**Background**

Robotics labs and technical colleges teach motion planning and record handling tasks on arms that stand on an ordinary bench. Industrial arms are too heavy and dear for this, and toy arms can't lift a real part. We need a six-axis desktop robot arm with a gripper, to sell from our catalogue. It is a middle-priced product: cost matters, but not ahead of payload.

**Goals**

- Pick 750 g off the bench with the gripper pointing down: for short lifts 400 mm from the base's centreline, and without a time limit at 250 mm.
- Reach at least 600 mm from the shoulder pivot to the centre of the grip, unloaded.
- Swing at least 200° about the base.
- Hold boxes and round parts up to 55 mm wide without tipping them, with 28 N on each side.
- Return to a taught point within 3 mm.
- Fold under a shelf 300 mm above the bench.
- Let the user change a failed drive with hand tools.

**Constraints**

- 200 a year.
- The base is screwed to the bench within 200 x 200 mm. The arm weighs at most 3.5 kg without its supply.
- Power comes from the lab's 12 V, 25 A (300 W) supply with an XT60 plug. Commands come by USB. There is no separate control box on the bench.
- People work beside it: one control must cut power to every drive and stay off.
- Indoor, dry use.
- We are a small robot workshop. At this volume no mould or press tool pays for itself, and everything is assembled by hand.

# The design

## What the lifts ask of the joints

I estimate 0.54 kg for the upper arm with the elbow drive, 0.27 kg for the elbow, 0.32 kg for the forearm, and 0.33 kg for wrist and gripper. With 750 g at 400 mm and the gripper down, the shoulder needs (0.54 × 0.125 + 0.27 × 0.226 + 0.32 × 0.34 + 1.08 × 0.40) × 9.81 = 6.6 N m. At 250 mm the same sum gives 3.9 N m.

A 230 g bus servo gives 4.9 N m continuously and 9.8 N m at stall, so it can drive the shoulder directly. An 83 g servo gives 2.26 and 4.9 N m.

| Axis | Worst need in the brief's work | Continuous / stall |
|---|---|---|
| Base | friction and acceleration only | 4.9 / 9.8 N m |
| Shoulder | 6.6 N m brief, 3.9 held | 4.9 / 9.8 |
| Elbow, forearm level | 3.5 gripper down, 4.9 with the tool level too | 4.9 / 9.8 |
| Forearm roll, wrist pitch | 1.45, tool level | 2.26 / 4.9 |
| Tool roll | 0.18, from the load's 20.5 mm offset and the gripper's own | 2.26 / 4.9 |

## Layout, and what lost

The upper arm is 247 mm, the forearm 262 mm, and the wrist to the grip 161 mm: 670 mm in all.

| Choice | Taken | Rejected |
|---|---|---|
| Shoulder drive | servo straight onto the fork | 2:1 belt: 3.3 N m at the servo, but half the speed, a tensioner and more play |
| Elbow | axis 40 mm in front of the upper arm | axis in line: the folded forearm would need the upper arm's own space |
| Forearm roll support | crossed-roller bearing | servo bearings: 8 N m over the 15 mm of shaft inside the case is 530 N |
| Jaws | two carriages on one rail | pivoting jaws: a 50 mm finger moved 27.5 mm tilts 33° and tips a box |
| Wiring | one lead per servo | a chain: its first plug could see all seven stall currents, 61 A, and is made for 13 A |

The roll ring sets the elbow's offset. Folded, the forearm's axis lies 38 mm from the upper arm's. The ring's radius of 27.5 mm and half the profile's depth, 10 mm, leave 0.5 mm. At the ring's far edge, 80 mm from the elbow's axis, 0.36° of play uses that up, so play and print error are to be measured and the elbow's folded limit set to suit.

## A base that carries the tilt

The arm's moment goes through a 140 mm turntable bearing on six posts to the 6 mm foot. At shoulder stall the worst post sees 9.8 / (3 × 0.064) = 51 N. The base servo hangs below and only turns the table. A flat 2 mm plate ties its case to the fixed ring: stiff about the axis, soft along it, so the servo doesn't fight the bearing. The servo's rear pivot comes within 4.5 mm of the bench, hence the window in the foot. The drum is only a cover, 0.5 mm clear of the bearing.

## Shoulder to wrist

Shoulder, elbow and wrist pitch are held on both sides, by a driven horn and an idler horn. Each fork or bracket has 0.2 mm a side to slide over them, and the idler horn moves out to close it.

Both arm tubes are 20 x 40 mm slotted profile. The slots take the nuts and hide the leads. A printed socket holds the elbow servo by eight M3 screws, 19.8 mm from the pattern's centre: 9.8 / (8 × 0.0198) = 62 N each at stall.

The roll servo sits inside the elbow bracket. A selected shim takes up the printed ring's height error, so that clamping the bearing doesn't load the servo's shaft endwise.

## Jaws that stay parallel

A two-ended crank of 20.5 mm radius pulls two 31 mm links, and the opening runs from 0 to 66 mm. At 1.4 N m the longest lever, 25 mm, would give 0.7 / 0.025 = 28 N a jaw. That would leave nothing for friction, so from 22 to 60 mm of opening the limit is 1.6 N m: 0.8 / 0.025 = 32 N. The crank gains force as the jaws shut, so the controller lowers the torque to 0.45 N m there and holds each jaw to about 40 N. At the fingertip the highest force, 39 N, puts 39 × 0.062 = 2.4 N m on a carriage rated for 2.84.

## Making 200 a year

| Pieces | Material | Process and what it asks |
|---|---|---|
| Cradle, fork, forearm root, crank, tool hub | 6061-T6 | milled; pockets with cutter radii or corner reliefs |
| Foot, turntable, links | 6061-T6 | laser-cut plate, then drilled, milled or reamed |
| Base and roll hubs | 6061-T6 | turned, then drilled |
| Servo mount, elbow and wrist brackets, side plates | 5052-H32, 1.5 to 2.5 mm | laser; the brackets are bent, then drilled in a jig |
| Arm profiles | 6063-T6 | sawn |
| Elbow socket, roll ring, gripper frame, fingers, rail caps, rest pad | PA12 | nylon powder printing; inserts or captive nuts for threads |
| Drum | ASA | filament printing, upright |
| Shim; pivot spacers and washers | stainless 304; 303 | laser; turned |
| Finger pads | NBR | laser-cut sheet, glued |
| Hub board | FR4 | circuit board, 1.6 mm |

Servos, horns, bearings, rail, switch, stop button, slot nuts and screws are bought. No piece we make needs a mould or press tool. The stop button and its cable stand apart from the arm and aren't in the model.

## Seven drives on 25 A

All seven servos stalled would draw 3 × 13 + 4 × 5.5 = 61 A. The controller therefore gives each a power limit and keeps the sum to 24 A. The hub board sits in the drum with the XT60 inlet, USB and a resettable fuse for each servo. A latching 30 A switch on the rear panel cuts them all. To use it one must reach in under the folding arm, so the stop for people beside it is a push-button that comes in the box: a bought one in its own housing, of the kind that battery trucks use, which latches when pressed and breaks at least 30 A at 12 V DC. It sits in the supply's lead, with an XT60 inlet for the supply's plug and 1.5 m of cable to the base, and is fixed at the bench's edge at least 800 mm from the base's centreline. The fingertips reach about 690 mm.

Six leads are tied to a bar in the drum and rise through a grommet behind the shoulder; the base servo's stays inside. The arm's leads run under rubber clips in the slots, with a loop at each joint they pass.

## Assembly and service

1. Fit board and drum to the foot.
2. Build the base drive on the bench. Its hub centres the servo; only then are the torque plate's two screws tightened.
3. Plug in and tie the leads, lower the drive into the drum and fix the posts from below.
4. Add the shoulder servo, upper arm, roll unit, forearm, wrist and gripper, each built aside.
5. Clip in the leads and store the zeros and the torque limits of tool roll and gripper.

Every servo comes out with hand tools. A new one has its zero, and at the tool roll or gripper its torque limit, stored by USB before it drives the arm. The base servo is the slowest, since its hub screws lie under the cradle.

## Check against the brief

| Target | Result | Verdict |
|---|---|---|
| 750 g at 400 mm, short lifts | 6.6 of 9.8 N m, without brakes | met on torque, to be redone with brakes; heating to be tested |
| 750 g at 250 mm, held | 3.9 of 4.9 N m, without brakes | open: 0.4 kg of brakes at 250 mm would use up the rest; to be redone with their mass, heating to be tested |
| Reach 600 mm | 670 mm; empty and level about 5 of 9.8 N m, without brakes | met for short moves; at 670 mm it is over the continuous 4.9 N m, and the brakes' mass is to be added |
| Base swing 200° | 260° | met |
| Grip 55 mm, 28 N a side | 66 mm; 32 N at the weakest opening, before friction | width met; force to be tested, with friction, and tipping, with carriage play and finger flex |
| Return within 3 mm | one encoder count, 0.088°, is 0.6 mm at 400 mm | to be tested, with gear play |
| Fold under 300 mm | about 200 mm, 225 mm with lead loops | met |
| Base 200 x 200 mm | 170 x 170 mm | met |
| 3.5 kg | 2.6 to 3.0 kg estimated, without brakes | open: brakes to be added to the estimate, then the arm to be weighed |
| 12 V, 25 A, XT60, USB, no box | 24 A shared limit, without brakes; board in the base | interfaces met; the limit is set in software, to be redone with the brakes' current and tested |
| Stop for all drives | latching push-button at the bench's edge, out of the arm's reach | power cut and safe place met; safe stop missed, since the arm sinks without brakes |
| Drives changed with hand tools | screws and plugs throughout | met |
| Indoor, dry | no seals | met |
| Middle price | | not costed; to be worked out before release, brakes included |

Weak spots, open wherever I name a change, a sum or a test:

- Payload and full reach don't go together. Level at 670 mm the empty arm takes about 5 N m and 750 g adds 4.9 N m, which is stall. The controller is told the load and limits the reach to suit: with 750 g, to 400 mm from the base's centreline.
- There are no brakes. Without power the arm sinks; parked folded, it settles on a rubber buffer. A hand below can be caught and the load dropped, so all drives but base and tool roll need brakes that close without power and can be freed by hand. That need is missed. The brakes' torque, place, mass and current have to be worked out, and the sums for all the joints that carry them and the shared 24 A redone. The model that follows doesn't have these brakes, and they must be in before it is released.
- The tool-roll servo's own bearings carry the gripper. At wrist stall that is up to 4.9 / 0.015 = 327 N over the 15 mm of shaft inside the case. The maker must be asked what they bear; if it is less, this axis needs a bearing of its own, as the forearm roll has.
- The roll bearing hangs on a printed ring, whose rear inserts see up to 8.3 / (4 × 0.012) = 173 N each at elbow stall. Their pull-out is to be tested.
- A stalled tool roll may reach an estimated 270 MPa at the wrist bracket's bend relief, above the sheet's yield of 193 MPa. That axis needs only 0.18 N m, so its servo stores a torque limit of 2.26 N m, where the same estimate gives 270 × 2.26 / 4.9 = 125 MPa. The bracket is to be tested.

design.py (build123d, millimetres) builds the pieces and their assembly, and ends with product, the parts list, where each made piece names the folder of its shop programs. Its other words: bodies: what moves as one, the first standing still; joins: how the copies of a body hold; joints: a tree, each at 0 in the pose drawn; loops: pins that close a linkage; cables: drawn only; order: each copy with the way it comes from, and how far; show: about six seconds of the product at work; stands: false if it is held, hung or bolted down; mounted: what a wall, door or bench holds; in_place: wound, tied or threaded where it sits; carries: the load of its use; yearly: how many are made in a year; spec: the ratings, loads, sizes and flows of such a product; drives: what moves each axis; tools: tool points with their payload. Part 1 of 3:

FILE: design.py
"""A six-axis desktop arm on bus servos, with a parallel gripper."""
from math import asin, cos, degrees, radians, sin, sqrt

from build123d import *


# ---------------------------------------------------------------- axes
SHOULDER_Z = 130.5
UPPER_ARM, ELBOW_OFFSET = 247, 40
FOREARM, ROLL_DROP = 262, 2
REACH = 670
GRASP = REACH - UPPER_ARM - FOREARM
LEAN, ELBOW_BEND, WRIST_BEND, TOOL_ROLL = 47, 127.5, 22, 31

# ---------------------------------------------------------------- holes and fits
CLEAR = {2: 2.2, 3: 3.2, 4: 4.3}
WIDE = {2: 2.4, 3: 3.4, 4: 4.5}  # in printed pieces and across bends
SINK = {2: 4.48, 3: 6.72, 4: 8.96}  # ISO 10642 heads
PITCH = {2: 0.4, 3: 0.5, 4: 0.7}
WASHER = {3: (7, 0.5), 4: (9, 0.8)}  # captive: across, thick
INSERT_L = 4
PLAY = 0.05
SET_HOLE = {3: 3.8, 4: 5.2}  # under a washer, where a servo is centred on its bearing before the screws are tightened
FORK_GAP = 0.2  # a side, between a fork's legs and a servo's horns; the idler horn slides out on its pivot and takes up both
DOWEL_D, DOWEL_L, DOWEL_PRESS, DOWEL_SLIP = 3, 6, 0.02, 0.03  # ISO 2338

# ---------------------------------------------------------------- large servo: output along +z, tail along +y
BIG_W, BIG_L, BIG_H, BIG_NOSE, BIG_EDGE = 34, 63, 47, 12.5, 1.3
BIG_HOLES = [(x, y) for x in (-14, 14) for y in (18, 46)]
BIG_HOLE_DEPTH = 5.5
BIG_SEAMS, BIG_CASE_SCREWS, SEAM_W, PIN_D = (14.2, -11.2), [(-13.8, -9.3), (13.8, -9.3)], 0.4, 1
BIG_SOCKET_AT, BIG_SOCKET = (17.5, -8.1), (11, 4.2, 5)  # y, z; long, wide, deep
BIG_HORN_D, BIG_HORN_T, BIG_HORN_FACE, BIG_HORN_R, BIG_BOSS_D, BIG_BOSS_H = 26, 4, 27, 10.5, 12, 3.5
BIG_SPLINE, BIG_SPLINE_FROM, BIG_SPLINE_TO, BIG_PIVOT_D = (9, 15), 20.5, 26, 8

# ---------------------------------------------------------------- small servo
SMALL_W, SMALL_L, SMALL_H, SMALL_NOSE, SMALL_EDGE = 20, 40, 40, 10, 1
SMALL_HOLES = [(-7.5, 10.5), (7.5, 10.5), (-7, 20.5), (7, 20.5), (0, 27)]
SMALL_HOLE_DEPTH = 4.5
SMALL_SEAMS = (2.5, -12.5)
SMALL_SOCKETS, SMALL_SOCKET = {1: (2, -14), -1: (24, -14)}, (7.5, 3.4, 4)  # y, z on each broad side
SMALL_HORN_D, SMALL_HORN_T, SMALL_HORN_FACE, SMALL_HORN_R, SMALL_BOSS_D, SMALL_BOSS_H = 20, 3.1, 23.5, 8, 9.5, 1.5
SMALL_SPLINE, SMALL_SPLINE_TO, SMALL_PIVOT_D, SMALL_PIVOT_TO = (5.9, 25), 22.5, 6, 24
D_SHAFT_D, D_SHAFT_FLAT, D_SHAFT_L, D_CORNER = 6, 1.8, 4.7, 1.1
PLUG_OUT, PLUG_GRIP = 2.5, 0.02

# ---------------------------------------------------------------- base
FOOT_W, FOOT_FLAT, FOOT_T = 170, 84, 6
TABLE_HOLE_D, TABLE_HOLES = 5, [(60, 60), (37, 75)]
TABLE_SLOT_W, TABLE_SLOT = 4.5, [(71, 36), (77, 39)]
FOOT_WINDOW = (-40, 40, -42, 5.5)  # under the base servo
DRUM_D, DRUM_WALL, DRUM_TOP = 145, 2, 76.5
DRUM_BOSS_R, DRUM_BOSS_D, DRUM_BOSS_H, DRUM_BOSS_ANGLES = 66.5, 9, 9, (15, 165, 225, 315)
RIM_TAB_W, RIM_TAB_RAMP, RIM_TAB_H = 16, 4, 1.8
TIE_BAR_Y, TIE_BAR_Z, TIE_W, TIE_T = (23, 27), (38, 44), 2.5, 0.8
POST_L, POST_FLATS, POST_STUD_L, POST_THREAD_L = 55, 7, 6, 9
PANEL_Y, PANEL_W, PANEL_T, PANEL_FROM, PANEL_TO = 65, 46, 2, 8.4, 56
SLEW_D, SLEW_SPLIT_D, SLEW_BORE, SLEW_T = 140, 114, 89, 10  # 5.5 inch turntable bearing
SLEW_OUTER_R, SLEW_INNER_R, SLEW_SINK, SPIGOT_PLAY = 64, 50.5, 1.5, 0.03
TABLE_D, TABLE_TOP, TABLE_RELIEF = 120, 77, 0.8
TABLE_WEB, TABLE_RECESS_D, TABLE_SPIGOT_H, TABLE_SINK, TABLE_TAPPED = 5, 83, 2.5, 3.2, 5.1
GROMMET_Y, GROMMET_HOLE, GROMMET_BORE, GROMMET_D, GROMMET_LIP = 31.5, 14, 11, 18, 1.5
PARK_AT, PARK_POST_L, BUFFER_D, BUFFER_H = (16, 35), 35, 10, 5
BASE_SERVO_Z = 30.5
MOUNT_T, MOUNT_HALF, MOUNT_Y, MOUNT_ARM_Y, MOUNT_EYE_D, MOUNT_ANGLES = 2, 18.5, (-51, -13.6), -37, 11, (210, 330)
BASE_HUB_D, BASE_HUB_PILOT_H = 28, 3
BOARD_T, BOARD_LIFT = 1.6, 5
BOARD_HALF = [(19.5, 15, 2), (19.5, 5, 2), (55, 5, 2), (55, 36, 2), (46, 50, 2), (22, 50, 2), (22, 62.5, 2)]
BOARD_SCREWS = [(side * x, y) for side in (-1, 1) for x, y in ((24.5, 10), (47.5, 39.5))]
INLET_X, USB_X, SWITCH_Z, SWITCH_CUTOUT = -10, 11, 39, (28, 22)  # XT60, USB-C, KCD4 rocker
BUS_Y, LARGE_SOCKETS_X, SMALL_SOCKETS_X = 20.5, (-18.5, 0, 18.5), (-47.5, -34.5, 34.5, 47.5)  # MSTB 5.08 HC and JST VH
SWITCH_PADS, SWITCH_PAD_D = [(-6.4, 40.4), (2.4, 40.4)], 3

# ---------------------------------------------------------------- shoulder
CRADLE_W, CRADLE_D, CRADLE_FLOOR, CRADLE_WALL, CRADLE_CHAMFER, CRADLE_CORNER = 51, 42.6, 3, 2, 2, 4.2
CRADLE_SIDE_H, CRADLE_FRONT_H, CRADLE_NOTCH_H, CRADLE_NOTCH_W = 39.5, 35, 30, (21, 27)
CRADLE_FRONT_WINDOW, CRADLE_SIDE_WINDOW = (35, 7, 25.5), (23.6, 10.5, 27)  # wide, from, to
CRADLE_SCREWS = [(x, y) for x in (-18, 18) for y in (-13, 13)]
CRADLE_DOWELS, DOWEL_OUT = [(-19, 0), (19, 0)], 2.5
FORK_D, FORK_LEG_T, FORK_BAR, FORK_NECK_W, FORK_TOP = 26, 4, (23, 27), 44.8, 52
FORK_FILLET, LEAD_IN = 4.2, 0.4
LEG_END, LEG_CHAMFER, LEG_NOTCH_D = 3.3, 2.3, 12.4
FORK_SIDE_SCREWS, FORK_FRONT_SCREW = (35, 48), 48
SOCKET_CORNER, SOCKET_RELIEF_D, SOCKET_RELIEF_AT = 3.2, 4, (18.6, 8.6)
REST_W, REST_FLOOR = 28.6, 1.5
REST_SECTION = [(-13, 27), (-26, 27), (-26.5, 35.5), (-17.5, 43.5), (-17.5, 52), (-13, 52)]

# ---------------------------------------------------------------- 20 x 40 profile, slot 6
BEAM_W, BEAM_H, BEAM_R, SLOT_PITCH, BEAM_CORE_D = 40, 20, 1.5, 20, 4.2
SLOT_HALF = [(3.1, 0), (3.1, 1.8), (5.5, 1.8), (5.5, 3.4), (2.8, 6.1)]  # across, deep
BEAM_VOID = [(6.1, 2.8), (2.7, 6.2), (2.7, 8.2)]
UPPER_BEAM_L, FORE_BEAM_L = 200, 147
SLOT_NUT_X, SLOT_NUT_BALL_AT, SLOT_NUT_BALL_D = (-6, 4), -4, 2.5
BEAM_PLAY = 0.15  # a side, for the extrusion's tolerance
CLIP_L, CLIP_DEEP, CLIP_ARCH, UPPER_CLIPS, SIDE_CLIPS, FORE_CLIPS = 20, 2.6, 1.6, (106, 166), (106, 146), (186, 171)
TRIM_T, TRIM_LIP = 0.6, 0.5

# ---------------------------------------------------------------- elbow
SOCKET_FROM, SOCKET_WALL, SOCKET_W, SOCKET_BACK = 201.5, 2.7, 48, 12.3
CHEEK_T, CHEEK_Y, CHEEK_Z, CHEEK_STAR = 3.1, (-26.4, 10.5), (226.5, 265.5), (2, 12.5)
CHEEK_PLAY, CHEEK_LEAD_IN = 0.15, 0.8  # a side
SOCKET_SCREWS, SOCKET_SIDE_HOLE = (207, 221), 214
BRACKET_T, BRACKET_WEB, BRACKET_H, BRACKET_LEG_H, BRACKET_FLARE = 2.5, 61, 56, 26.6, 30
BRACKET_SPARE, BRACKET_LEG_HOLES, BRACKET_WINDOW = (18.7, 24), [(15, 43.5), (15, 51.5)], (12, 46, 50.3)
BRACKET_BORE, RING_SCREWS = 21, [(x, y) for x in (-17.5, 17.5) for y in (-12, 12)]
RING_D, RING_TOP = 55, 80
RING_BORE = 32
ROLLER_D, ROLLER_SPLIT_D, ROLLER_BORE, ROLLER_T, ROLLER_FROM = 52, 27, 10, 8, 72.5  # crossed-roller bearing of the RU28's size
ROLLER_OUTER_R, ROLLER_INNER_R, ROLLER_SINK = 21, 8, 3.3
ROLL_HUB_D, ROLL_HUB_NECK_H, ROLL_HUB_SEAT, ROLL_HUB_PILOT_H, ROLL_SHIM_T = 24, 1.5, 3.4, 3.5, 0.5

# ---------------------------------------------------------------- forearm and wrist
ROOT_W, ROOT_H, ROOT_SIDE_H, ROOT_LID_W, ROOT_FLOOR, ROOT_TOP = 46, 25, 18, 37, 84.5, 114.5
ROOT_BOSS_H = 0.7
ROOT_SCREWS = (94.5, 108.5)
ROOT_WINDOWS, ROOT_HOLES = [(0, 102.5, 7.5, 11), (10.5, 96, 6.5, 10)], [(-9.7, 96), (-9.7, 109)]
PLATE_T, PLATE_FROM, PLATE_TO, PLATE_SCREWS, PLATE_NOTCH_D = 1.5, 205, 255.5, (213, 227.4), 21.2
YOKE_T, YOKE_HALF_H, YOKE_KINK, YOKE_ANGLE, YOKE_INSIDE, YOKE_WEB = 2, 10.5, 14, 52, 10.3, 55
YOKE_END, YOKE_NOTCH_D, YOKE_HORN_CLEAR_D = 2.4, 10, 20.8
YOKE_WAIST, YOKE_BOTTOM, YOKE_BOTTOM_FROM = -20.5, -31.5, 41.5
YOKE_SLIT = (-7, -4, 51.5)  # the bend's relief, wider than the sheet is thick and round at its root
YOKE_WINDOW = [(1.5, 36.5), (1.5, 48.7), (-20.7, 48.7), (-20.7, 42.5), (-15.5, 36.5)]
YOKE_HOLES, YOKE_SLANT_WINDOW, YOKE_WINDOW_R = [(5.5, 39.3), (5.5, 45.2)], (-7.3, 2.7, 4.6, 10), 1.5
TOOL_HUB_D, TOOL_HUB_FLATS, TOOL_HUB_H, TOOL_HUB_SEAT, TOOL_HUB_TAPPED = 21.8, 18, 6, 3.4, 5
TOOL_LOCK_Z, TOOL_LOCK_SINK, TOOL_LOCK_DRAW, COLLAR_PLAY, COLLAR_GAP = 3.6, 0.3, 0.1, 0.1, 0.5

# ---------------------------------------------------------------- gripper
COLLAR_D, CAGE_W, CAGE_TOP, CAGE_EDGE, CAGE_ROOM, CAGE_END_ROOM = 28, 26, 13, 2.5, 0.2, 0.4
CAGE_BOTTOM = -28.5
CAGE_WINDOWS = [[(7.8, 68.5), (7.8, 85), (-9, 68.5)], [(7.8, 91.5), (7.8, 106.5), (-24.5, 106.5), (-24.5, 68.5), (-14, 68.5)]]
CHEVRON_AT, CHEVRON_HALF, CHEVRON_RISE, CHEVRON_W = (75.5, 93.5), 8, 7, 5
RAIL_Y, GRIP_FACE, WING_T, WING_ROOT, WING_BORE, WING_SINK = -20.5, 106.5, 2.8, 9.5, 13, 1.2
BLOCK_X, BLOCK_H, CAP_T, CAP_SINK, CAP_SCREW, NUT_SLOT = (57.5, 67), 24.4, 4.2, 1.6, (62.3, 8.2), (4.3, 124, 126)
BLOCK_EDGE, FINGER_EDGE = 1.5, 1
CAP_GAP, WING_RIB_T, WING_RIB_H = 0.3, 3.5, 14
RAIL_W, RAIL_H, RAIL_L, RAIL_PITCH, RAIL_FROM = 7, 4.8, 126, 15, 123  # MGN7
CARRIAGE_W, CARRIAGE_L, CARRIAGE_UNDER, CARRIAGE_TOP = 17, 22.5, 1.5, 8  # MGN7C
CARRIAGE_HOLES = [(x, y) for x in (-4, 4) for y in (-6, 6)]
CRANK_R, CRANK_ANGLE, CRANK_HUB_D, CRANK_END_D, CRANK_SPARE_R = 20.5, 39, 11, 6.4, 12.5
CRANK_HUB_FROM, CRANK_FROM, CRANK_TO, CRANK_SINK = 107, 110.1, 114, 1.7
LINK_L, LINK_W, LINK_EYE_D, LINK_T = 31, 9.6, 11.5, 3
PIVOT_D, PIVOT_PRESS, SPACER_D, SPACER_T, PIVOT_WASHER_D = 7, 0.01, 4.3, 0.8, 8.5  # 683 bearing
FINGER_W, FINGER_H, FINGER_BASE_T, FINGER_RIB_T, FINGER_WEB_T = 15, 23.4, 4, 2.8, 1.3
FINGER_RIB = [(7.5, 138), (-1.5, 171, 6), (-7.5, 174)]
BLADE_T, BLADE_H, BLADE_FROM, BLADE_TO, BLADE_CHAMFER, PAD_T = 4, 24.4, 148, 178, 5, 1

# ---------------------------------------------------------------- sizes that follow
BEAM_ROOM = (BEAM_W + 2 * BEAM_PLAY, BEAM_H + 2 * BEAM_PLAY)
SLEW_UNDER = FOOT_T + POST_L
SLEW_TOP = SLEW_UNDER + SLEW_T
TABLE_UNDER = TABLE_TOP - TABLE_WEB
BASE_HORN_Z = BASE_SERVO_Z + BIG_HORN_FACE
BIG_LEG, SMALL_LEG = BIG_HORN_FACE + FORK_GAP, SMALL_HORN_FACE + FORK_GAP
FORK_W = 2 * (BIG_LEG + FORK_LEG_T)
CHEEK_X = BIG_H / 2 + CHEEK_PLAY
MOUNT_TOP = BASE_SERVO_Z + BIG_H / 2
MOUNT_SPACER_L = SLEW_UNDER - MOUNT_TOP - MOUNT_T
BOARD_Z = FOOT_T + BOARD_LIFT
UPPER_BEAM_TO = FORK_BAR[1] + UPPER_BEAM_L
BRACKET_FACE = BRACKET_WEB + BRACKET_T
ROLL_HUB_Z = BRACKET_WEB - SMALL_H / 2 + SMALL_HORN_FACE
ROLLER_TO = ROLLER_FROM + ROLLER_T
TOOL_HORN_Z = YOKE_WEB - SMALL_H / 2 + SMALL_HORN_FACE
CAGE_BACK = TOOL_HORN_Z + TOOL_HUB_H
RAIL_TO = RAIL_FROM + RAIL_H
LINK_FROM = CRANK_TO + SPACER_T
FINGER_BACK = LINK_FROM + LINK_T + SPACER_T
FINGER_SEAT = RAIL_FROM + CARRIAGE_TOP
CRANK_PIN = (CRANK_R * cos(radians(CRANK_ANGLE)), CRANK_R * sin(radians(CRANK_ANGLE)))
LINK_ANGLE = degrees(asin(CRANK_PIN[1] / LINK_L))
JAW_X = CRANK_PIN[0] + sqrt(LINK_L**2 - CRANK_PIN[1] ** 2)
YOKE_SIN, YOKE_COS = sin(radians(YOKE_ANGLE)), cos(radians(YOKE_ANGLE))
YOKE_SLANT = (SMALL_LEG - YOKE_INSIDE - 3 * YOKE_T * (1 - YOKE_COS)) / YOKE_SIN
YOKE_SIDE_FROM = YOKE_KINK + 3 * YOKE_T * YOKE_SIN + YOKE_SLANT * YOKE_COS

X, Y, Z = Vector(1, 0, 0), Vector(0, 1, 0), Vector(0, 0, 1)
SIDES = (-1, 1)
ON_FLOOR = (Align.CENTER, Align.CENTER, Align.MIN)
CUT = Mode.SUBTRACT


# ================================================================ sketches and features that recur
def circle_of(r, count, start=0, span=360):
    return [(r * cos(radians(start + span * k / count)), r * sin(radians(start + span * k / count))) for k in range(count)]


def horn_arc(r):
    """The five holes of a horn that a C-shaped leg takes."""
    return circle_of(r, 5, 0, 225)


def four_ways(x, y):
    return [(sx * x, sy * y) for sx in SIDES for sy in SIDES]


def both_halves(half):
    """An outline that is symmetric about its second axis."""
    return [*half, *[(-p[0], *p[1:]) for p in reversed(half) if p[0]]]


def at_z(points, z):
    return [(x, y, z) for x, y in points]


def at_x(points, x):
    return [(x, y, z) for y, z in points]


def at_y(points, y):
    return [(x, y, z) for x, z in points]


def outline(corners):
    """A face through corners (u, v) or (u, v, radius)."""
    points = [c[:2] for c in corners]
    turning = sum(a[0] * b[1] - a[1] * b[0] for a, b in zip(points, points[1:] + points[:1]))
    with BuildSketch() as s:
        Polygon(*(points if turning > 0 else points[::-1]), align=None)
        for u, v, r in (c for c in corners if len(c) > 2):
            fillet(s.vertices().sort_by_distance((u, v, 0))[0], r)
    return s.sketch


def rectangle(u0, u1, v0, v1, r=None):
    return outline([(u, v, r) if r else (u, v) for u, v in ((u0, v0), (u1, v0), (u1, v1), (u0, v1))])


def pad(sketch, axis, a, b, mode=Mode.ADD):
    """Extrudes a sketch from a to b along X (drawn in y, z), Y (in x, z) or Z (in x, y)."""
    plane = Plane.YZ if axis is X else Plane.XZ if axis is Y else Plane.XY
    extrude(Pos(axis * min(a, b)) * (plane * sketch), amount=abs(b - a), dir=axis, mode=mode)


def disc(d, z0, z1, mode=Mode.ADD, at=((0, 0),)):
    with Locations(*at_z(at, min(z0, z1))):
        Cylinder(d / 2, abs(z1 - z0), align=ON_FLOOR, mode=mode)


def holes(points, along, d, depth, point=False):
    with Locations(*[Plane(p, z_dir=along) for p in points]):
        Cylinder(d / 2, depth, align=ON_FLOOR, mode=CUT)
        if point:
            with Locations((0, 0, depth)):
                Cone(d / 2, 0, 0.3 * d, align=ON_FLOOR, mode=CUT)


def countersinks(points, along, size):
    with Locations(*[Plane(p, z_dir=along) for p in points]):
        Cone(SINK[size] / 2, size / 2, (SINK[size] - size) / 2, align=ON_FLOOR, mode=CUT)


def turned(profile, mode=Mode.ADD):
    """Revolves corners (radius, z) about Z."""
    revolve(Plane.XZ * outline(profile), Axis.Z, mode=mode)


def bend_zone(centre, inside, t, start, angle):
    """The section of a bend in sheet."""
    with BuildSketch() as s:
        with BuildLine():
            a, b = CenterArc(centre, inside, start, angle), CenterArc(centre, inside + t, start, angle)
            Line(a @ 0, b @ 0)
            Line(a @ 1, b @ 1)
        make_face()
    return s.sketch


def spline_sketch(d, teeth):
    tips, roots = circle_of(d / 2, teeth), circle_of(d / 2 - 1.5 * d / teeth, teeth, 180 / teeth)
    return outline([p for pair in zip(tips, roots) for p in pair])


def d_sketch(more=0.0):
    with BuildSketch() as s:
        Circle(D_SHAFT_D / 2 + more)
        with Locations((0, D_SHAFT_FLAT + more)):
            Rectangle(10, 5, align=(Align.CENTER, Align.MIN), mode=CUT)
        fillet([v for v in s.vertices() if v.Y > 1], D_CORNER + more)
    return s.sketch


def leg_sketch(half, end, corner, notch_d, upper):
    """A leg that ends in an open C round a horn's boss; upper: the right half of what follows."""
    with BuildSketch() as s:
        add(outline(both_halves([(half - corner, -end), (half, corner - end), *upper])))
        Circle(notch_d / 2, mode=CUT)
        Rectangle(notch_d, 2 * end, align=(Align.CENTER, Align.MAX), mode=CUT)
    return s.sketch


def beam_room_sketch():
    """The milled pocket that takes a profile's end."""
    with BuildSketch() as s:
        RectangleRounded(*BEAM_ROOM, SOCKET_CORNER)
        with Locations(*four_ways(*SOCKET_RELIEF_AT)):
            Circle(SOCKET_RELIEF_D / 2)
    return s.sketch


def lead_in(w, h, r, top):
    """The chamfer round the mouth of a pocket."""
    with BuildSketch(Plane.XY.offset(top)) as mouth:
        RectangleRounded(w + 2 * LEAD_IN, h + 2 * LEAD_IN, r + LEAD_IN)
    extrude(mouth.sketch, amount=-LEAD_IN, taper=45, mode=CUT)


# ================================================================ base
FOOT_CORNERS = both_halves([(FOOT_FLAT / 2, -FOOT_W / 2, 1), (FOOT_W / 2, -FOOT_FLAT / 2, 1), (FOOT_W / 2, FOOT_FLAT / 2, 1), (FOOT_FLAT / 2, FOOT_W / 2, 1)])
FOOT_TABLE_HOLES = [p for hole in TABLE_HOLES for p in four_ways(*hole)]
SLEW_OUTER_HOLES, SLEW_INNER_SCREWS = circle_of(SLEW_OUTER_R, 12), circle_of(SLEW_INNER_R, 6)
POSTS = SLEW_OUTER_HOLES[::2]
BASE_HUB_SCREWS = circle_of(BIG_HORN_R, 8)
MOUNT_SCREWS = [circle_of(SLEW_OUTER_R, 1, angle)[0] for angle in MOUNT_ANGLES]
DRUM_SCREWS = [circle_of(DRUM_BOSS_R, 1, angle)[0] for angle in DRUM_BOSS_ANGLES]
BOARD_OUTLINE = both_halves(BOARD_HALF)


def foot_sketch():
    with BuildSketch() as s:
        add(outline(FOOT_CORNERS))
        for a, b in zip(four_ways(*TABLE_SLOT[0]), four_ways(*TABLE_SLOT[1])):
            SlotCenterPoint((Vector(a) + Vector(b)) / 2, b, TABLE_SLOT_W, mode=CUT)
        add(rectangle(*FOOT_WINDOW, 6), mode=CUT)
    return s.sketch


def make_foot_plate():
    with BuildPart() as p:
        pad(foot_sketch(), Z, 0, FOOT_T)
        holes(at_z(FOOT_TABLE_HOLES, 0), Z, TABLE_HOLE_D, FOOT_T)
        holes(at_z(POSTS, 0), Z, CLEAR[4], FOOT_T)
        countersinks(at_z(POSTS, 0), Z, 4)
        holes(at_z(DRUM_SCREWS, 0), Z, WIDE[3], FOOT_T)
        countersinks(at_z(DRUM_SCREWS, 0), Z, 3)
        holes(at_z(BOARD_SCREWS, 0), Z, 3, FOOT_T)
    return p.part


def panel_windows():
    """For the supply's plug, the USB plug and the stop switch."""
    board_top = BOARD_Z + BOARD_T
    with BuildSketch() as s:
        with Locations((INLET_X, board_top + 4.2)):
            RectangleRounded(18, 10.5, 1)
        with Locations((USB_X, board_top + 1.7)):
            RectangleRounded(13, 7.5, 2.5)
        with Locations((0, SWITCH_Z)):
            Rectangle(*SWITCH_CUTOUT)
    return s.sketch


def make_drum():
    """A cover, screwed to the foot. It stands clear of the bearing and carries none of the arm."""
    outside, inside, tab_top = DRUM_D / 2, DRUM_D / 2 - DRUM_WALL, DRUM_TOP + RIM_TAB_H
    with BuildPart() as p:
        turned([(inside, FOOT_T), (outside, FOOT_T), (outside, DRUM_TOP), (inside + LEAD_IN, DRUM_TOP), (inside, DRUM_TOP - LEAD_IN)])
        # tabs on the rim, front and rear
        with BuildPart():
            pad(outline(both_halves([(RIM_TAB_W / 2 + RIM_TAB_RAMP, DRUM_TOP), (RIM_TAB_W / 2, tab_top)])), Y, -DRUM_D, DRUM_D)
            turned([(inside + LEAD_IN, DRUM_TOP), (outside, DRUM_TOP), (outside, tab_top), (inside + LEAD_IN, tab_top)], Mode.INTERSECT)
        # the rear panel, four bosses, and the bar that the leads are tied to
        with BuildPart():
            pad(rectangle(-PANEL_W / 2 - PANEL_T, PANEL_W / 2 + PANEL_T, PANEL_Y - PANEL_T, DRUM_D), Z, FOOT_T, PANEL_TO + PANEL_T)
            disc(DRUM_BOSS_D, FOOT_T, FOOT_T + DRUM_BOSS_H, at=DRUM_SCREWS)
            pad(rectangle(*TIE_BAR_Y, *TIE_BAR_Z, 1), X, -outside, outside)
            disc(DRUM_D - DRUM_WALL, 0, DRUM_TOP, Mode.INTERSECT)
        pad(rectangle(-PANEL_W / 2, PANEL_W / 2, PANEL_FROM, PANEL_TO, 2), Y, PANEL_Y, DRUM_D, CUT)
        pad(panel_windows(), Y, PANEL_Y - PANEL_T, PANEL_Y, CUT)
        holes(at_z(DRUM_SCREWS, FOOT_T), Z, 4, INSERT_L + 1.8)
    return p.part


def mount_sketch():
    (x, y), eye = MOUNT_SCREWS[1], MOUNT_EYE_D / 2
    with BuildSketch() as s:
        add(outline(both_halves([(MOUNT_HALF, MOUNT_Y[0], 10), (x + eye, y - eye + 1, eye - 1), (x + eye, y + eye + 1.5, eye - 1),
                                 (MOUNT_HALF, MOUNT_ARM_Y, 4), (MOUNT_HALF, MOUNT_Y[1], 4)])))
        with Locations(*[(u, -v) for u, v in BIG_HOLES]):
            Circle(CLEAR[3] / 2, mode=CUT)
        with Locations(*MOUNT_SCREWS):
            Circle(SET_HOLE[4] / 2, mode=CUT)
    return s.sketch


def make_servo_mount():
    """A torque plate between the base servo's case and the bearing's fixed ring. Its arms are stiff round the axis and give along it."""
    with BuildPart() as p:
        pad(mount_sketch(), Z, MOUNT_TOP, MOUNT_TOP + MOUNT_T)
    return p.part


def hub_recess(d, depth):
    """The bore, with its lead-in, that centres a hub on a horn's boss."""
    return [(0, depth + 0.2), (d / 2, depth + 0.2), (d / 2, 0.3), (d / 2 + 0.3, 0)]


def hub_pilot(d, z, h):
    return [(d / 2, z), (d / 2, z + h - 0.4), (d / 2 - 0.4, z + h), (0, z + h)]


def hub_rim(d, z0, z1):
    return [(d / 2 - 0.3, z0), (d / 2, z0 + 0.3), (d / 2, z1 - 0.3), (d / 2 - 0.3, z1)]


BASE_HUB_H, ROLL_HUB_H = TABLE_UNDER - BASE_HORN_Z, ROLLER_FROM - ROLL_SHIM_T - ROLL_HUB_Z
BASE_HUB = [*hub_recess(BIG_BOSS_D, BIG_BOSS_H), *hub_rim(BASE_HUB_D, 0, BASE_HUB_H), *hub_pilot(BIG_BOSS_D - PLAY, BASE_HUB_H, BASE_HUB_PILOT_H)]
ROLL_HUB = [*hub_recess(SMALL_BOSS_D, SMALL_BOSS_H), (SMALL_HORN_D / 2, 0), (SMALL_HORN_D / 2, ROLL_HUB_NECK_H),
            *hub_rim(ROLL_HUB_D, ROLL_HUB_NECK_H, ROLL_HUB_H), *hub_pilot(ROLLER_BORE - PLAY, ROLL_HUB_H, ROLL_HUB_PILOT_H)]
TABLE_SEAT_D, TABLE_SPIGOT_D, TABLE_SPIGOT_Z = SLEW_SPLIT_D - 2, SLEW_BORE - SPIGOT_PLAY, SLEW_TOP - TABLE_SPIGOT_H


def make_base_hub():
    """It centres the base servo's horn in the turntable; eight screws clamp all three."""
    with BuildPart() as p:
        turned(BASE_HUB)
        holes(at_z(BASE_HUB_SCREWS, 0), Z, CLEAR[3], BASE_HUB_H)
    return p.part


def make_turntable():
    """Its spigot centres the bearing's inner ring, and two dowels set the cradle on it."""
    r, seat, spigot, recess = TABLE_D / 2, TABLE_SEAT_D / 2, TABLE_SPIGOT_D / 2, TABLE_RECESS_D / 2
    with BuildPart() as p:
        turned([(0, TABLE_TOP), (r, TABLE_TOP), (r, SLEW_TOP + TABLE_RELIEF), (seat, SLEW_TOP + TABLE_RELIEF), (seat, SLEW_TOP), (spigot, SLEW_TOP),
                (spigot, TABLE_SPIGOT_Z + LEAD_IN), (spigot - LEAD_IN, TABLE_SPIGOT_Z), (recess, TABLE_SPIGOT_Z), (recess, TABLE_UNDER), (0, TABLE_UNDER)])
        # holes under and behind the cradle
        holes([(0, 0, TABLE_UNDER)], Z, BIG_BOSS_D, TABLE_WEB)
        holes([(0, GROMMET_Y, TABLE_UNDER)], Z, GROMMET_HOLE, TABLE_WEB)
        holes(at_z(BASE_HUB_SCREWS, TABLE_UNDER), Z, CLEAR[3], TABLE_WEB)
        holes(at_z(BASE_HUB_SCREWS, TABLE_TOP), -Z, 6, TABLE_SINK)
        holes(at_z(CRADLE_SCREWS, TABLE_UNDER), Z, 3, TABLE_WEB)
        holes(at_z(CRADLE_DOWELS, TABLE_UNDER), Z, DOWEL_D - DOWEL_PRESS, TABLE_WEB)
        holes(at_z([PARK_AT], TABLE_UNDER), Z, 4, TABLE_WEB)
        holes(at_z(SLEW_INNER_SCREWS, SLEW_TOP), Z, 3, TABLE_TAPPED)
    return p.part


def make_hub_board():
    with BuildPart() as p:
        pad(outline(BOARD_OUTLINE), Z, 0, BOARD_T)
        holes(at_z(BOARD_SCREWS, 0), Z, CLEAR[3], BOARD_T)
        holes(at_z(SWITCH_PADS, 0), Z, SWITCH_PAD_D, BOARD_T)
    return p.part


# ================================================================ shoulder and upper arm
CRADLE_SERVO_SCREWS = [(y, SHOULDER_Z - TABLE_TOP - t) for y, t in BIG_HOLES]
CRADLE_ROOM = (BIG_H + 2 * PLAY, CRADLE_D - 2 * CRADLE_WALL)
CRADLE_NOTCH = both_halves([(CRADLE_NOTCH_W[0] / 2, CRADLE_NOTCH_H, 2), (CRADLE_NOTCH_W[1] / 2, CRADLE_FRONT_H), (CRADLE_NOTCH_W[1] / 2, CRADLE_SIDE_H + 2)])


def window_sketch(w, v0, v1, r=1.6):
    return rectangle(-w / 2, w / 2, v0, v1, r)


def make_shoulder_cradle():
    with BuildPart() as p:
        Box(CRADLE_W, CRADLE_D, CRADLE_SIDE_H, align=ON_FLOOR)
        chamfer(p.edges().group_by(Axis.Z)[0], CRADLE_CHAMFER)
        with BuildSketch(Plane.XY.offset(CRADLE_FLOOR)):
            RectangleRounded(*CRADLE_ROOM, CRADLE_CORNER)
        extrude(amount=CRADLE_SIDE_H, mode=CUT)
        lead_in(*CRADLE_ROOM, CRADLE_CORNER, CRADLE_SIDE_H)
        for side in SIDES:
            pad(rectangle(-CRADLE_W, CRADLE_W, CRADLE_FRONT_H, CRADLE_SIDE_H), Y, side * (CRADLE_ROOM[1] / 2 - 0.5), side * CRADLE_D, CUT)
        pad(outline(CRADLE_NOTCH), Y, -CRADLE_D, CRADLE_D, CUT)
        pad(window_sketch(*CRADLE_FRONT_WINDOW), Y, -CRADLE_D, CRADLE_D, CUT)
        pad(window_sketch(*CRADLE_SIDE_WINDOW), X, -CRADLE_W, CRADLE_W, CUT)
        holes(at_x(CRADLE_SERVO_SCREWS, -CRADLE_W / 2), X, CLEAR[3], CRADLE_W)
        holes(at_z(CRADLE_SCREWS, 0), Z, CLEAR[3], CRADLE_FLOOR)
        countersinks(at_z(CRADLE_SCREWS, CRADLE_FLOOR), -Z, 3)
        holes(at_z(CRADLE_DOWELS, 0), Z, DOWEL_D + DOWEL_SLIP, CRADLE_FLOOR)
    return p.part


FORK_FRONT_SCREWS = [(side * SLOT_PITCH / 2, FORK_FRONT_SCREW) for side in SIDES]


def fork_sketch():
    return outline(both_halves([(BIG_LEG, FORK_BAR[0], FORK_FILLET), (BIG_LEG, 2 * LEAD_IN - LEG_END), (BIG_LEG + LEAD_IN, -LEG_END), (FORK_W / 2, -LEG_END),
                                (FORK_W / 2, FORK_BAR[1]), (FORK_NECK_W / 2, FORK_BAR[1], FORK_FILLET), (FORK_NECK_W / 2, FORK_TOP)]))


def make_shoulder_fork():
    with BuildPart() as p:
        pad(fork_sketch(), Y, -FORK_D / 2, FORK_D / 2)
        pad(leg_sketch(FORK_D / 2, LEG_END, LEG_CHAMFER, LEG_NOTCH_D, [(FORK_D / 2, FORK_TOP)]), X, -FORK_W, FORK_W, Mode.INTERSECT)
        pad(beam_room_sketch(), Z, FORK_BAR[1], FORK_TOP, CUT)
        lead_in(*BEAM_ROOM, SOCKET_CORNER, FORK_TOP)
        holes(at_x(horn_arc(BIG_HORN_R) + [(0, z) for z in FORK_SIDE_SCREWS], -FORK_W / 2), X, CLEAR[3], FORK_W)
        holes(at_y(FORK_FRONT_SCREWS, -FORK_D / 2), Y, CLEAR[3], FORK_D / 2)
    return p.part


def make_rest_pad():
    """A buffer, 1.5 under the forearm when the arm is folded."""
    with BuildPart() as p:
        pad(outline(REST_SECTION), X, -REST_W / 2, REST_W / 2)
        holes(at_y(FORK_FRONT_SCREWS, -FORK_D / 2), -Y, WIDE[3], REST_FLOOR)
        with BuildSketch(Plane.XZ.offset(FORK_D / 2 + REST_FLOOR)):
            with Locations(*[(x, z + 2) for x, z in FORK_FRONT_SCREWS]):
                SlotCenterToCenter(4, 7.2, rotation=90)
        extrude(amount=15, mode=CUT)
    return p.part


def beam_corners():
    """The section's outline, anticlockwise: six slots and four rounded corners."""
    slot = [(-a, d) for a, d in SLOT_HALF] + SLOT_HALF[::-1]
    half = [(x + a, d - BEAM_H / 2) for x in (-SLOT_PITCH / 2, SLOT_PITCH / 2) for a, d in slot]
    half += [(BEAM_W / 2, -BEAM_H / 2, BEAM_R), *[(BEAM_W / 2 - d, a) for a, d in slot], (BEAM_W / 2, BEAM_H / 2, BEAM_R)]
    return half + [(-c[0], -c[1], *c[2:]) for c in half]


BEAM_VOID_CORNERS = both_halves([(x, -y) for x, y in BEAM_VOID[::-1]] + BEAM_VOID)


def beam(length):
    with BuildPart() as p:
        pad(outline(beam_corners()), Z, 0, length)
        pad(outline(BEAM_VOID_CORNERS), Z, 0, length, CUT)
        holes([(side * SLOT_PITCH / 2, 0, 0) for side in SIDES], Z, BEAM_CORE_D, length)
    return p.part


def make_upper_arm_profile():
    return beam(UPPER_BEAM_L)


def make_forearm_profile():
    return beam(FORE_BEAM_L)


ELBOW_SERVO_SCREWS = [(t - ELBOW_OFFSET, UPPER_ARM + z) for z, t in BIG_HOLES]
SOCKET_FRONT_SCREWS = [(side * SLOT_PITCH / 2, z) for side in SIDES for z in SOCKET_SCREWS]


def make_elbow_socket():
    front, room, inside = -BEAM_H / 2 - SOCKET_WALL, BEAM_W / 2 + 0.2, CHEEK_X
    seat = UPPER_ARM - BIG_W / 2 - 0.2
    star_y, star_z = (sum(c) / 4 for c in zip(*ELBOW_SERVO_SCREWS))
    bar, tip = CHEEK_STAR
    with BuildPart() as p:
        # side wall with its gusset, and the cheek that holds the servo
        pad(outline([(SOCKET_BACK, SOCKET_FROM), (front - 0.5, SOCKET_FROM), (CHEEK_Y[0], CHEEK_Z[0]), (CHEEK_Y[0], seat), (SOCKET_BACK, seat)]), X, room, SOCKET_W / 2)
        with BuildPart():
            pad(rectangle(*CHEEK_Y, *CHEEK_Z, 2), X, inside, inside + CHEEK_T)
            fillet(faces().sort_by(Axis.X)[-1].edges(), 1.2)
        pad(outline([(inside, CHEEK_Y[0]), (inside + CHEEK_LEAD_IN, CHEEK_Y[0]), (inside, CHEEK_Y[0] + 2 * CHEEK_LEAD_IN)]), Z, seat, CHEEK_Z[1], CUT)
        for a, b in circle_of(1, 4):
            star = [(0, bar * sqrt(2)), (-(tip - bar * sqrt(2)) * 0.75, tip * 0.75 + bar * sqrt(2) / 4), ((tip - bar * sqrt(2)) * 0.75, tip * 0.75 + bar * sqrt(2) / 4)]
            pad(outline([(star_y + a * u - b * v, star_z + b * u + a * v) for u, v in star]), X, inside, inside + CHEEK_T, CUT)
        mirror(about=Plane.YZ)
        # sleeve round the profile's end
        pad(rectangle(-room, room, front, SOCKET_BACK), Z, SOCKET_FROM + 1, seat)
        pad(rectangle(-room, room, -BEAM_H / 2, BEAM_H / 2 + 0.3), Z, SOCKET_FROM, UPPER_BEAM_TO, CUT)
        holes(at_y(SOCKET_FRONT_SCREWS, front), Y, WIDE[3], SOCKET_WALL)
        holes(at_x(ELBOW_SERVO_SCREWS, -SOCKET_W), X, WIDE[3], 2 * SOCKET_W)
        holes([(-SOCKET_W, 0, SOCKET_SIDE_HOLE)], X, CLEAR[3], 2 * SOCKET_W)
    return p.part


# ================================================================ elbow and forearm
ROLL_SERVO_SCREWS = SMALL_HOLES[:4]
ROLLER_OUTER_SCREWS, ROLLER_INNER_SCREWS = circle_of(ROLLER_OUTER_R, 6), circle_of(ROLLER_INNER_R, 4, 45)
ROLL_HUB_SCREWS, TOOL_HUB_SCREWS = circle_of(SMALL_HORN_R, 4), circle_of(SMALL_HORN_R, 4, 45)
BRACKET_RING_HOLES = [(x, y - ROLL_DROP) for x, y in RING_SCREWS]
BRACKET_M2_HOLES = [(x, y - ROLL_DROP) for x, y in ROLL_SERVO_SCREWS]


def bracket_leg_sketch():
    with BuildSketch() as s:
        add(leg_sketch(BRACKET_LEG_H / 2, LEG_END, LEG_CHAMFER, LEG_NOTCH_D, [(BRACKET_LEG_H / 2, BRACKET_FLARE), (BRACKET_H / 2, BRACKET_WEB - BRACKET_T)]))
        add(window_sketch(*BRACKET_WINDOW, 0.5), mode=CUT)
        with Locations(*BRACKET_LEG_HOLES):
            Circle(1.5, mode=CUT)
    return s.sketch


def bracket_web_sketch():
    with BuildSketch() as s:
        Rectangle(2 * (BIG_LEG - BRACKET_T), BRACKET_H)
        with Locations((0, -ROLL_DROP)):
            Circle(BRACKET_BORE / 2, mode=CUT)
    return s.sketch


def make_elbow_bracket():
    t = BRACKET_T
    with BuildPart() as p:
        pad(bracket_leg_sketch(), X, BIG_LEG, BIG_LEG + t)
        holes(at_x(horn_arc(BIG_HORN_R), BIG_LEG), X, CLEAR[3], t)
        pad(bend_zone((BIG_LEG - t, BRACKET_WEB - t), t, t, 0, 90), Y, -BRACKET_H / 2, BRACKET_H / 2)
        mirror(about=Plane.YZ)
        pad(bracket_web_sketch(), Z, BRACKET_WEB, BRACKET_FACE)
        holes(at_z(four_ways(*BRACKET_SPARE), BRACKET_WEB), Z, CLEAR[3], t)
        holes(at_z(BRACKET_RING_HOLES, BRACKET_WEB), Z, SET_HOLE[3], t)
        holes(at_z(BRACKET_M2_HOLES, BRACKET_WEB), Z, CLEAR[2], t)
    return p.part


def make_roll_ring():
    seat = ROLLER_D / 2 + 0.1
    with BuildPart() as p:
        turned([(RING_BORE / 2, BRACKET_FACE), (RING_D / 2, BRACKET_FACE), (RING_D / 2, RING_TOP), (seat + 0.3, RING_TOP), (seat, RING_TOP - 0.3), (seat, ROLLER_FROM), (RING_BORE / 2, ROLLER_FROM)])
        holes(at_z(ROLLER_OUTER_SCREWS, ROLLER_FROM), -Z, 4, INSERT_L + 1.8)
        holes(at_z(RING_SCREWS, BRACKET_FACE), Z, 4, INSERT_L + 1.8)
        holes(at_z(ROLL_SERVO_SCREWS[2:], BRACKET_FACE), Z, 4.8, 2)  # room for the servo's screw heads
    return p.part


def make_roll_hub():
    """Screwed to the roll servo's horn. The forearm root's four screws clamp the bearing's inner ring to it."""
    with BuildPart() as p:
        turned(ROLL_HUB)
        holes(at_z(ROLL_HUB_SCREWS, 0), Z, CLEAR[2], ROLL_HUB_H)
        holes(at_z(ROLL_HUB_SCREWS, ROLL_HUB_SEAT), Z, 4.2, ROLL_HUB_H)
        holes(at_z(ROLLER_INNER_SCREWS, 0), Z, 3, ROLL_HUB_H)
    return p.part


def roll_shim_sketch():
    with BuildSketch() as s:
        Circle(ROLL_HUB_D / 2)
        Circle(ROLLER_BORE / 2 + 0.1, mode=CUT)
        with Locations(*ROLLER_INNER_SCREWS):
            Circle(WIDE[3] / 2, mode=CUT)
    return s.sketch


def make_roll_shim():
    """Cut from 0.3 to 0.8 thick and chosen to suit the printed ring, so that the servo's shaft takes no end load."""
    with BuildPart() as p:
        pad(roll_shim_sketch(), Z, 0, ROLL_SHIM_T)
    return p.part


def root_window_sketch(x, z, w, h):
    return rectangle(x - w / 2, x + w / 2, z - h / 2, z + h / 2, 1.6)


def make_forearm_root():
    with BuildPart() as p:
        with BuildSketch(Plane.XY.offset(ROLLER_TO + ROOT_BOSS_H)):
            Rectangle(ROOT_W, ROOT_SIDE_H)
            Rectangle(ROOT_LID_W, ROOT_H)
        extrude(amount=ROOT_TOP - ROLLER_TO - ROOT_BOSS_H)
        disc(ROLL_HUB_D, ROLLER_TO, ROLLER_TO + ROOT_BOSS_H)
        pad(beam_room_sketch(), Z, ROOT_FLOOR, ROOT_TOP, CUT)
        lead_in(*BEAM_ROOM, SOCKET_CORNER, ROOT_TOP)
        for window in ROOT_WINDOWS:
            pad(root_window_sketch(*window), Y, -ROOT_H, ROOT_H, CUT)
        holes(at_y(ROOT_HOLES, -ROOT_H), Y, CLEAR[3], 2 * ROOT_H)
        holes([(-ROOT_W, 0, z) for z in ROOT_SCREWS], X, CLEAR[3], 2 * ROOT_W)
        holes(at_z(ROLLER_INNER_SCREWS, ROLLER_TO), Z, CLEAR[3], ROOT_FLOOR - ROLLER_TO)
        countersinks(at_z(ROLLER_INNER_SCREWS, ROOT_FLOOR), -Z, 3)
    return p.part


PLATE_SERVO_SCREWS = [(y, FOREARM - t) for y, t in SMALL_HOLES[2:]]

def side_plate_sketch():
    """Drawn flat about the wrist's axis, the forearm along -y."""
    with BuildSketch() as s:
        add(rectangle(-BEAM_H / 2, BEAM_H / 2, PLATE_FROM - FOREARM, PLATE_TO - FOREARM, 1))
        Circle(PLATE_NOTCH_D / 2, mode=CUT)
        with Locations(*[(0, z - FOREARM) for z in PLATE_SCREWS]):
            Circle(CLEAR[3] / 2, mode=CUT)
        with Locations(*[(y, z - FOREARM) for y, z in PLATE_SERVO_SCREWS]):
            Circle(CLEAR[2] / 2, mode=CUT)
    return s.sketch


def make_wrist_side_plate():
    with BuildPart() as p:
        pad(side_plate_sketch(), Z, 0, PLATE_T)
    return p.part


# ================================================================ wrist
TOOL_SERVO_SCREWS = [(x, -t) for x, t in SMALL_HOLES[:4]]


def yoke_leg_sketch():
    with BuildSketch() as s:
        add(leg_sketch(YOKE_HALF_H, YOKE_END, 1, YOKE_NOTCH_D, [(YOKE_HALF_H, YOKE_KINK)]))
        with Locations(*horn_arc(SMALL_HORN_R)):
            Circle(CLEAR[2] / 2, mode=CUT)
    return s.sketch


def yoke_slant_sketch():
    with BuildSketch() as s:
        add(outline([(-YOKE_HALF_H, 0), (YOKE_HALF_H, 0), (YOKE_HALF_H, YOKE_SLANT), (YOKE_WAIST, YOKE_SLANT)]))
        add(rectangle(*YOKE_SLANT_WINDOW, 1), mode=CUT)
    return s.sketch


def yoke_side_sketch():
    low, high, slit_end = YOKE_SLIT
    root = (high - low) / 2 - 0.01
    with BuildSketch() as s:
        add(outline([(YOKE_WAIST, YOKE_SIDE_FROM), (YOKE_HALF_H, YOKE_SIDE_FROM), (YOKE_HALF_H, YOKE_WEB + 0.5), (high, YOKE_WEB + 0.5), (high, slit_end, root), (low, slit_end, root),
                     (low, YOKE_WEB - YOKE_T), (YOKE_BOTTOM, YOKE_WEB - YOKE_T), (YOKE_BOTTOM, YOKE_BOTTOM_FROM)]))
        add(outline([(*c, YOKE_WINDOW_R) for c in YOKE_WINDOW]), mode=CUT)
        with Locations(*YOKE_HOLES):
            Circle(1, mode=CUT)
    return s.sketch


def yoke_web_sketch():
    with BuildSketch() as s:
        add(rectangle(YOKE_T - YOKE_INSIDE, YOKE_INSIDE - YOKE_T, YOKE_BOTTOM, YOKE_SLIT[0]))
        Circle(YOKE_HORN_CLEAR_D / 2, mode=CUT)
    return s.sketch


YOKE_SLANT_PLANE = Plane((SMALL_LEG - YOKE_T * (1 - YOKE_COS), 0, YOKE_KINK + YOKE_T * YOKE_SIN), x_dir=Y, z_dir=(YOKE_COS, 0, YOKE_SIN))


def make_wrist_bracket():
    t, leg = YOKE_T, SMALL_LEG
    with BuildPart() as p:
        pad(yoke_leg_sketch(), X, leg, leg + t)
        pad(bend_zone((leg - t, YOKE_KINK), t, t, 0, YOKE_ANGLE), Y, -YOKE_HALF_H, YOKE_HALF_H)
        extrude(YOKE_SLANT_PLANE * yoke_slant_sketch(), amount=t, dir=YOKE_SLANT_PLANE.z_dir)
        pad(bend_zone((YOKE_INSIDE + 2 * t, YOKE_SIDE_FROM), t, t, 180, YOKE_ANGLE), Y, YOKE_WAIST, YOKE_HALF_H)
        pad(yoke_side_sketch(), X, YOKE_INSIDE, YOKE_INSIDE + t)
        pad(bend_zone((YOKE_INSIDE - t, YOKE_WEB - t), t, t, 0, 90), Y, YOKE_BOTTOM, YOKE_SLIT[0])
        mirror(about=Plane.YZ)
        pad(yoke_web_sketch(), Z, YOKE_WEB, YOKE_WEB + t)
        holes(at_z(TOOL_SERVO_SCREWS, YOKE_WEB - 0.1), Z, CLEAR[2], 2 * t)
    return p.part


TOOL_LOCK_WAYS = [X, Y, -X, -Y]


def tool_hub_sketch(more=0.0):
    """Round with four flats, which carry the tool roll's torque."""
    with BuildSketch() as s:
        Circle(TOOL_HUB_D / 2 + more)
        Rectangle(TOOL_HUB_FLATS + 2 * more, TOOL_HUB_FLATS + 2 * more, mode=Mode.INTERSECT)
    return s.sketch


def make_tool_hub():
    with BuildPart() as p:
        pad(tool_hub_sketch(), Z, 0, TOOL_HUB_H)
        chamfer(p.faces().sort_by(Axis.Z)[-1].edges(), LEAD_IN)
        turned([(0, 0), *hub_recess(SMALL_BOSS_D, SMALL_BOSS_H)], CUT)
        holes(at_z(TOOL_HUB_SCREWS, 0), Z, CLEAR[2], TOOL_HUB_H)
        holes(at_z(TOOL_HUB_SCREWS, TOOL_HUB_SEAT), Z, 4.2, TOOL_HUB_H)
        for way in TOOL_LOCK_WAYS:
            holes([way * TOOL_HUB_FLATS / 2 + Z * TOOL_LOCK_Z], -way, 2, TOOL_HUB_TAPPED, point=True)
    return p.part


# ================================================================ gripper
GRIP_SERVO_SCREWS = [(x, RAIL_Y + t) for x, t in SMALL_HOLES]
CAP_SCREWS = [(x, RAIL_Y + y) for x, y in four_ways(*CAP_SCREW)]


def block_sketch(inner, outer, bottom, top):
    return outline([(inner, bottom), (outer, bottom, BLOCK_EDGE), (outer, top, BLOCK_EDGE), (inner, top)])


def make_gripper_frame():
    room, top, bottom = SMALL_W / 2 + CAGE_ROOM, RAIL_Y + BLOCK_H / 2, RAIL_Y - BLOCK_H / 2
    front, roof = GRIP_FACE + WING_T, RAIL_Y + SMALL_L - SMALL_NOSE + CAGE_ROOM
    nut_w, nut_from, nut_to = NUT_SLOT
    with BuildPart() as p:
        # cage round the servo: trussed sides, and a roof with two chevrons
        pad(outline(both_halves([(CAGE_W / 2, CAGE_BOTTOM), (CAGE_W / 2, CAGE_TOP, CAGE_EDGE)])), Z, CAGE_BACK, front)
        pad(rectangle(-room, room, CAGE_BOTTOM, roof), Z, GRIP_FACE - SMALL_H - CAGE_END_ROOM, GRIP_FACE, CUT)
        for window in CAGE_WINDOWS:
            pad(outline(window), X, -CAGE_W, CAGE_W, CUT)
        for z in CHEVRON_AT:
            pad(outline(both_halves([(0, z + CHEVRON_RISE), (CHEVRON_HALF, z), (CHEVRON_HALF, z + CHEVRON_W), (0, z + CHEVRON_RISE + CHEVRON_W)])), Y, roof, CAGE_TOP, CUT)
        # collar on the tool hub's flats; its countersinks lie a little forward of the hub's threads, so the screws draw its floor onto the hub
        mouth = TOOL_HORN_Z + COLLAR_GAP
        disc(COLLAR_D, mouth, CAGE_BACK + 1)
        pad(tool_hub_sketch(COLLAR_PLAY), Z, mouth, CAGE_BACK, CUT)
        chamfer(p.faces().filter_by(Plane.XY).sort_by(Axis.Z)[0].inner_wires()[0].edges(), LEAD_IN)
        for way in TOOL_LOCK_WAYS:
            at = Z * (TOOL_HORN_Z + TOOL_LOCK_Z + TOOL_LOCK_DRAW)
            holes([way * COLLAR_D / 2 + at], -way, WIDE[2], (COLLAR_D - TOOL_HUB_FLATS) / 2)
            holes([way * COLLAR_D / 2 + at], -way, SINK[2], TOOL_LOCK_SINK)
            countersinks([way * (COLLAR_D / 2 - TOOL_LOCK_SINK) + at], -way, 2)
        # wings, and the blocks that carry the rail's ends
        pad(outline(both_halves([(BLOCK_X[1], bottom, BLOCK_EDGE), (BLOCK_X[1], top, BLOCK_EDGE), (BLOCK_X[0], top), (CAGE_W / 2, WING_ROOT)])), Z, GRIP_FACE, front)
        for side in SIDES:
            pad(block_sketch(side * BLOCK_X[0], side * BLOCK_X[1], bottom, top), Z, front, RAIL_TO - CAP_GAP)
            # a rib behind the wing
            pad(outline([(side * CAGE_W / 2, GRIP_FACE - WING_RIB_H), (side * BLOCK_X[1], GRIP_FACE), (side * CAGE_W / 2, GRIP_FACE)]), Y, CAGE_BOTTOM, CAGE_BOTTOM + WING_RIB_T)
        pad(rectangle(-RAIL_L / 2 - 0.3, RAIL_L / 2 + 0.3, RAIL_Y - RAIL_W / 2 - 0.15, RAIL_Y + RAIL_W / 2 + 0.15), Z, RAIL_FROM, RAIL_TO, CUT)
        for x, y in four_ways(*CAP_SCREW):
            inward = -1 if y > 0 else 1
            pad(rectangle(x - nut_w / 2, x + nut_w / 2, RAIL_Y + y + inward * 2.5, RAIL_Y - inward * BLOCK_H), Z, nut_from, nut_to, CUT)
        holes(at_z(CAP_SCREWS, RAIL_TO), -Z, WIDE[2], 7)
        # the shaft enters by a slot from below
        holes([(0, RAIL_Y, GRIP_FACE)], Z, WING_BORE, WING_T)
        pad(rectangle(-D_SHAFT_D / 2 - 0.4, D_SHAFT_D / 2 + 0.4, bottom, RAIL_Y), Z, GRIP_FACE, front, CUT)
        holes(at_z(GRIP_SERVO_SCREWS, front), -Z, WIDE[2], WING_T)
        holes(at_z(GRIP_SERVO_SCREWS, front), -Z, 4.3, WING_SINK)
    return p.part


def make_rail_cap():
    """It bears on the rail, which stands proud of its block."""
    screws = [(0, side * CAP_SCREW[1]) for side in SIDES]
    with BuildPart() as p:
        pad(block_sketch(BLOCK_X[0] - CAP_SCREW[0], BLOCK_X[1] - CAP_SCREW[0], -BLOCK_H / 2, BLOCK_H / 2), Z, 0, CAP_T)
        holes(at_z(screws, CAP_T), -Z, WIDE[2], CAP_T)
        holes(at_z(screws, CAP_T), -Z, 4.3, CAP_SINK)
    return p.part


def crank_sketch():
    hub, end = CRANK_HUB_D / 2, CRANK_END_D / 2
    s = (hub - end) / CRANK_R
    c = sqrt(1 - s * s)
    with BuildSketch() as sketch:
        add(outline(both_halves([(hub * s, -hub * c), (CRANK_R + end * s, -end * c), (CRANK_R + end * s, end * c), (hub * s, hub * c)])))
        Circle(hub)
        with Locations((-CRANK_R, 0), (CRANK_R, 0)):
            Circle(end)
    return sketch.sketch


def make_crank():
    with BuildPart() as p:
        pad(crank_sketch(), Z, CRANK_FROM, CRANK_TO)
        disc(CRANK_HUB_D - 1, CRANK_HUB_FROM, CRANK_FROM)
        pad(d_sketch(), Z, CRANK_HUB_FROM, GRIP_FACE + D_SHAFT_L, CUT)
        disc(CLEAR[3], CRANK_HUB_FROM, CRANK_TO, CUT)
        disc(6, CRANK_TO - CRANK_SINK, CRANK_TO, CUT)
        disc(3, CRANK_FROM, CRANK_TO, CUT, at=circle_of(CRANK_R, 2))
        disc(2.5, CRANK_FROM, CRANK_TO, CUT, at=circle_of(CRANK_SPARE_R, 2))
    return p.part


def link_sketch():
    with BuildSketch() as s:
        with Locations((LINK_L / 2, 0)):
            SlotCenterToCenter(LINK_L, LINK_W)
        Circle(LINK_EYE_D / 2)
    return s.sketch


def make_link():
    with BuildPart() as p:
        pad(link_sketch(), Z, 0, LINK_T)
        disc(PIVOT_D - PIVOT_PRESS, 0, LINK_T, CUT, at=[(0, 0), (LINK_L, 0)])
        chamfer([wire.edge() for wire in p.faces().sort_by(Axis.Z)[-1].inner_wires()], 0.2)
    return p.part


PIVOT_SPACER = [(CLEAR[3] / 2 - PLAY, 0), (SPACER_D / 2, 0), (SPACER_D / 2, SPACER_T), (CLEAR[3] / 2 - PLAY, SPACER_T)]
PIVOT_WASHER = [*PIVOT_SPACER[:2], (SPACER_D / 2, 0.2), (PIVOT_WASHER_D / 2, 0.2), (PIVOT_WASHER_D / 2, SPACER_T), PIVOT_SPACER[3]]


def make_pivot_spacer():
    with BuildPart() as p:
        turned(PIVOT_SPACER)
    return p.part


def make_pivot_washer():
    with BuildPart() as p:
        turned(PIVOT_WASHER)
    return p.part


def blade_sketch():
    return outline(both_halves([(BLADE_H / 2, BLADE_FROM), (BLADE_H / 2, BLADE_TO - BLADE_CHAMFER, 2 * FINGER_EDGE), (BLADE_H / 2 - BLADE_CHAMFER, BLADE_TO, 2 * FINGER_EDGE)]))
